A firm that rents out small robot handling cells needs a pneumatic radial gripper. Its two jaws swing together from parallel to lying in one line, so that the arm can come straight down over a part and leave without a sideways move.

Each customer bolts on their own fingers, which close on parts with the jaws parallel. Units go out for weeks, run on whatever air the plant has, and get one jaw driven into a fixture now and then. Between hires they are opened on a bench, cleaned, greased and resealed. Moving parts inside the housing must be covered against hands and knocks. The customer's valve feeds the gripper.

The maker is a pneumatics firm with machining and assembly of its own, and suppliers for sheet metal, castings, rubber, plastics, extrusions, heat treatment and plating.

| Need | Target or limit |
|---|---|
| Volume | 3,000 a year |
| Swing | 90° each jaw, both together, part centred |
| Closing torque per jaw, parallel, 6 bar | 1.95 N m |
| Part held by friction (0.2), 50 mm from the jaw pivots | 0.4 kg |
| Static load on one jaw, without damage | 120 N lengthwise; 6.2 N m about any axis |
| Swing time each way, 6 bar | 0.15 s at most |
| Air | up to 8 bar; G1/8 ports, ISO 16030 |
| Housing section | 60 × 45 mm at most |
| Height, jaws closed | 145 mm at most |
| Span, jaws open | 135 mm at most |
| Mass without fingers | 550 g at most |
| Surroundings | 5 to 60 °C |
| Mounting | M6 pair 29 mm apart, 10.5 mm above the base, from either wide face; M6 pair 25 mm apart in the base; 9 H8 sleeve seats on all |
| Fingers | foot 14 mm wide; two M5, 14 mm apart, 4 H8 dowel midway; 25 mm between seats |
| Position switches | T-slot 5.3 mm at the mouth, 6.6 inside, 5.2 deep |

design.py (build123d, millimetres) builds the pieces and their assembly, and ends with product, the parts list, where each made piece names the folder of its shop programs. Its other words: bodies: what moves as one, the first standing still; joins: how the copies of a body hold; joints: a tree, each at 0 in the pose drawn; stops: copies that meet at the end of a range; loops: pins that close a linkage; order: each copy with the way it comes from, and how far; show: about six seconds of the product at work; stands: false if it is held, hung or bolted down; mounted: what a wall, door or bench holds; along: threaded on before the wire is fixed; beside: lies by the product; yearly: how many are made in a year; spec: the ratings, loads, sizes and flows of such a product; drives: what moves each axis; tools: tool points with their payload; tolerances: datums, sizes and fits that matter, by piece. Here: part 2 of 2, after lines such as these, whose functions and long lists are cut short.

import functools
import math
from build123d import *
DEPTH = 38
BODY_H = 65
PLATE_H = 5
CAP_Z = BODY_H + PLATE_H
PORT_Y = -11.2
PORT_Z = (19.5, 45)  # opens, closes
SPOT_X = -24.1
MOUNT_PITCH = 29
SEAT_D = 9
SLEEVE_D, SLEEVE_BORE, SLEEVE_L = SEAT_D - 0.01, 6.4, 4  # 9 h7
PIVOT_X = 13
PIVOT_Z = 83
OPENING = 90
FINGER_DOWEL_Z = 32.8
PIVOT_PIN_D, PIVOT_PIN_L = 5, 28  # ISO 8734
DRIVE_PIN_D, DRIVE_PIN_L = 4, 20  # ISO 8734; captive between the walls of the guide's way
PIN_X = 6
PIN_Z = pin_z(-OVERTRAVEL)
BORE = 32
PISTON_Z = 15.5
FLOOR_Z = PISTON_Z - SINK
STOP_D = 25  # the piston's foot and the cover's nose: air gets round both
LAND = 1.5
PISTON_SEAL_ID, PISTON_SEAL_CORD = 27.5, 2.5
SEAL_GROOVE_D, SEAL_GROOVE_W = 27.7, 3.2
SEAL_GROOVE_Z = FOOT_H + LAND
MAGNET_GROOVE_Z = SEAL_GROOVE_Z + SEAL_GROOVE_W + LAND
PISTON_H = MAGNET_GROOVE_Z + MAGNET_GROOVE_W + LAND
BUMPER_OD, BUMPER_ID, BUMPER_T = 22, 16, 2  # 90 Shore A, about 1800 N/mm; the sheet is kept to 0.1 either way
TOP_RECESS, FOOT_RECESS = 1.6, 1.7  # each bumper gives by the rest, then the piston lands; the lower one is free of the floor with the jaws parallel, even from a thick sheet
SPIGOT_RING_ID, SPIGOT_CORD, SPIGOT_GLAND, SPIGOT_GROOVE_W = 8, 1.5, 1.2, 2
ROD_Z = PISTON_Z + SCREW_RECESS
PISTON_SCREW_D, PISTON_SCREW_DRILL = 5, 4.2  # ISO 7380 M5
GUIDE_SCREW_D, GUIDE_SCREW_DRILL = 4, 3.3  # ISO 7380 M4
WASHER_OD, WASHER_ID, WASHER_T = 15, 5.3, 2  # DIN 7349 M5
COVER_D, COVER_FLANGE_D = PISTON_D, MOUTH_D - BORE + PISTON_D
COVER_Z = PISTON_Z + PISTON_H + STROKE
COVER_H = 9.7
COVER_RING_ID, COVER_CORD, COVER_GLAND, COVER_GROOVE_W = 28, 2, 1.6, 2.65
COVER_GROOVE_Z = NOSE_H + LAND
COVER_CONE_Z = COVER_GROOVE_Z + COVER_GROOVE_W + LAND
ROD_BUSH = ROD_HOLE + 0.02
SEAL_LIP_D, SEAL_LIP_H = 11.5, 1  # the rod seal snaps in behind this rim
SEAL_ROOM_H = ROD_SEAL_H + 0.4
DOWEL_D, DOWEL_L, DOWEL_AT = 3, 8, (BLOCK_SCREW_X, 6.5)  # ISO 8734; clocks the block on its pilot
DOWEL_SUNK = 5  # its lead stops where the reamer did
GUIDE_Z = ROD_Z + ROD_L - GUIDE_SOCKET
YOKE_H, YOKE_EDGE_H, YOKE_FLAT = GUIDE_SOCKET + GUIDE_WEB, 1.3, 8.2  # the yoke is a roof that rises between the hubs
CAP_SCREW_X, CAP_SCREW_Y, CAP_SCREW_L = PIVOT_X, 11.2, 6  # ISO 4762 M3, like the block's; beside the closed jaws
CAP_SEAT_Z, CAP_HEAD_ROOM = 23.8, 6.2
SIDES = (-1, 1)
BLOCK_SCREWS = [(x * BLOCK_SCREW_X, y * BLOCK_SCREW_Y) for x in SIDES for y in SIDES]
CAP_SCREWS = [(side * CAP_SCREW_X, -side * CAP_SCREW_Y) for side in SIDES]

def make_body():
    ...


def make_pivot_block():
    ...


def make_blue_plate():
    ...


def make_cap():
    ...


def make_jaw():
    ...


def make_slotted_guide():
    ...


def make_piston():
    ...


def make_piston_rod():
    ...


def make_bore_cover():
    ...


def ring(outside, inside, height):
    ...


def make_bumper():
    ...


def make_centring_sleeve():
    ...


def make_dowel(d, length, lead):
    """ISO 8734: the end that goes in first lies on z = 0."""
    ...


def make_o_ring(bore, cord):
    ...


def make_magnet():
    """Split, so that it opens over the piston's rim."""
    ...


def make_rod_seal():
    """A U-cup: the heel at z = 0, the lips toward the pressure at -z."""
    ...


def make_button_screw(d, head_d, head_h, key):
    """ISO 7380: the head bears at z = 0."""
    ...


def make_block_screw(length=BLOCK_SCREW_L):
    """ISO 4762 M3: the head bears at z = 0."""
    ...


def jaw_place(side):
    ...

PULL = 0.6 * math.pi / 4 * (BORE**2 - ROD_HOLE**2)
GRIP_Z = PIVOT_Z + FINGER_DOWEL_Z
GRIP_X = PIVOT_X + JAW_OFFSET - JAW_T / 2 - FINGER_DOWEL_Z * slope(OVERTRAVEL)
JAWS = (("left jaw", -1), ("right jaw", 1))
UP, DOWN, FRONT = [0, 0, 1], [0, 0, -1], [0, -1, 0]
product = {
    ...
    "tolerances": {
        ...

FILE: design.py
        "Bore cover": {"general": "ISO 2768-mK", "datums": [[STOP_D / 2, 0, COVER_H], [ROD_BUSH / 2, 0, COVER_H - 2]],
                       "features": [{"at": [ROD_BUSH / 2, 0, COVER_H - 2], "d": ROD_BUSH, "size": "H9"},
                                    {"at": [COVER_D / 2, 0, COVER_CONE_Z - LAND / 2], "d": COVER_D, "size": "h9", "position": 0.05},
                                    {"at": [BORE / 2 - COVER_GLAND, 0, COVER_GROOVE_Z + 1], "d": BORE - 2 * COVER_GLAND, "size": "h9"},
                                    {"at": [STOP_D / 2 - 1, 0, 0], "place": 0.04}]},
    },
    "spec": {
        "grams": 480,
        "celsius": [5, 60],
        "mates": [["Body-1", "G1/8"], ["Body-1", "M6"], ["Jaw-1", "M5"], ["Jaw-2", "M5"]],
        "work": [{"drive": "piston", "by": "fluid", "out": jaw, "travel": OPENING, "newtons": 1950, "rated": round(PULL)} for jaw, _ in JAWS],
        "loads": [{"in": "Body-1", "bar": 8},
                  *[{"on": copy, "newtons": 120, "way": UP, "at": [side * GRIP_X, 0, GRIP_Z]} for copy, side in (("Jaw-1", -1), ("Jaw-2", 1))],
                  {"on": "Jaw-2", "newtons": round(6200 / FINGER_DOWEL_Z), "way": [0, 1, 0], "at": [GRIP_X, 0, GRIP_Z]},
                  {"joint": "right jaw", "newton_metres": 6.2}],
        "flows": [{"of": "air", "bar": 8, "in": [SPOT_X + 1, PORT_Y, PORT_Z[0]], "out": [0, -BORE / 2 + 1.5, FLOOR_Z + 1], "bore": 1},
                  {"of": "air", "bar": 8, "in": [SPOT_X + 1, PORT_Y, PORT_Z[1]], "out": [0, -BORE / 2 + 1.5, COVER_Z + 1], "bore": 1}],
    },
}

if __name__ == "__main__":
    jaw, bumper, sleeve, block_screw = make_jaw(), make_bumper(), make_centring_sleeve(), make_block_screw()
    cap_screw = make_block_screw(CAP_SCREW_L)
    pivot_pin, drive_pin = make_dowel(PIVOT_PIN_D, PIVOT_PIN_L, 0.8), make_dowel(DRIVE_PIN_D, DRIVE_PIN_L, 0.63)
    assembly = Compound(children=[
        Location((0, 0, 0)) * make_body(),  # Body-1
        Location((0, 0, BODY_H)) * make_blue_plate(),  # Blue plate-1
        Location((0, 0, CAP_Z)) * make_cap(),  # Cap-1
        *[jaw_place(side) * jaw for side in SIDES],  # Jaw
        Location((0, 0, BODY_H)) * make_pivot_block(),  # Pivot block-1
        *[Location((x, y, BODY_H + PLATE_H)) * block_screw for x, y in BLOCK_SCREWS],  # Block screw, thread lock
        *[Location((x, y, CAP_Z + CAP_SEAT_Z)) * cap_screw for x, y in CAP_SCREWS],  # Cap screw, thread lock
        Location((*DOWEL_AT, BODY_H - DOWEL_SUNK)) * make_dowel(DOWEL_D, DOWEL_L, 0.5),  # Block dowel-1
        *[Location((side * PIVOT_X, PIVOT_PIN_L / 2, PIVOT_Z), (90, 0, 0)) * pivot_pin for side in SIDES],  # Pivot pin
        *[Location((side * PIN_X, DRIVE_PIN_L / 2, PIN_Z), (90, 0, 0)) * drive_pin for side in SIDES],  # Drive pin
        Location((0, 0, GUIDE_Z)) * make_slotted_guide(),  # Slotted guide-1
        Location((0, 0, GUIDE_Z + YOKE_H)) * make_button_screw(GUIDE_SCREW_D, 7.6, 2.2, 2.5),  # Guide screw, thread lock-1
        Location((0, 0, ROD_Z)) * make_piston_rod(),  # Piston rod-1
        Location((0, 0, PISTON_Z)) * make_piston(),  # Piston-1
        Location((0, 0, PISTON_Z + SEAL_GROOVE_Z + SEAL_GROOVE_W / 2)) * make_o_ring(PISTON_SEAL_ID, PISTON_SEAL_CORD),  # Piston seal-1
        Location((0, 0, PISTON_Z + MAGNET_GROOVE_Z)) * make_magnet(),  # Magnet-1
        *[Location((0, 0, PISTON_Z + z)) * bumper for z in (FOOT_RECESS - BUMPER_T, PISTON_H - TOP_RECESS)],  # Bumper
        Location((0, 0, ROD_Z + SPIGOT_GROOVE_W / 2)) * make_o_ring(SPIGOT_RING_ID, SPIGOT_CORD),  # Spigot O-ring-1
        Location((0, 0, ROD_Z - WASHER_T)) * ring(WASHER_OD, WASHER_ID, WASHER_T),  # Piston washer-1
        Location((0, 0, ROD_Z - WASHER_T), (180, 0, 0)) * make_button_screw(PISTON_SCREW_D, 9.5, 2.75, 3),  # Piston screw, thread lock-1
        Location((0, 0, COVER_Z)) * make_bore_cover(),  # Bore cover-1
        Location((0, 0, COVER_Z + SEAL_LIP_H + SEAL_ROOM_H)) * make_rod_seal(),  # Rod seal-1
        Location((0, 0, COVER_Z + COVER_GROOVE_Z + COVER_GROOVE_W / 2)) * make_o_ring(COVER_RING_ID, COVER_CORD),  # Cover O-ring-1
        *[Location((x, DEPTH / 2 + SLEEVE_D, 0)) * sleeve for x in (MOUNT_PITCH / 2 - 1.5 * SEAT_D, MOUNT_PITCH / 2)],  # Centring sleeve
    ])
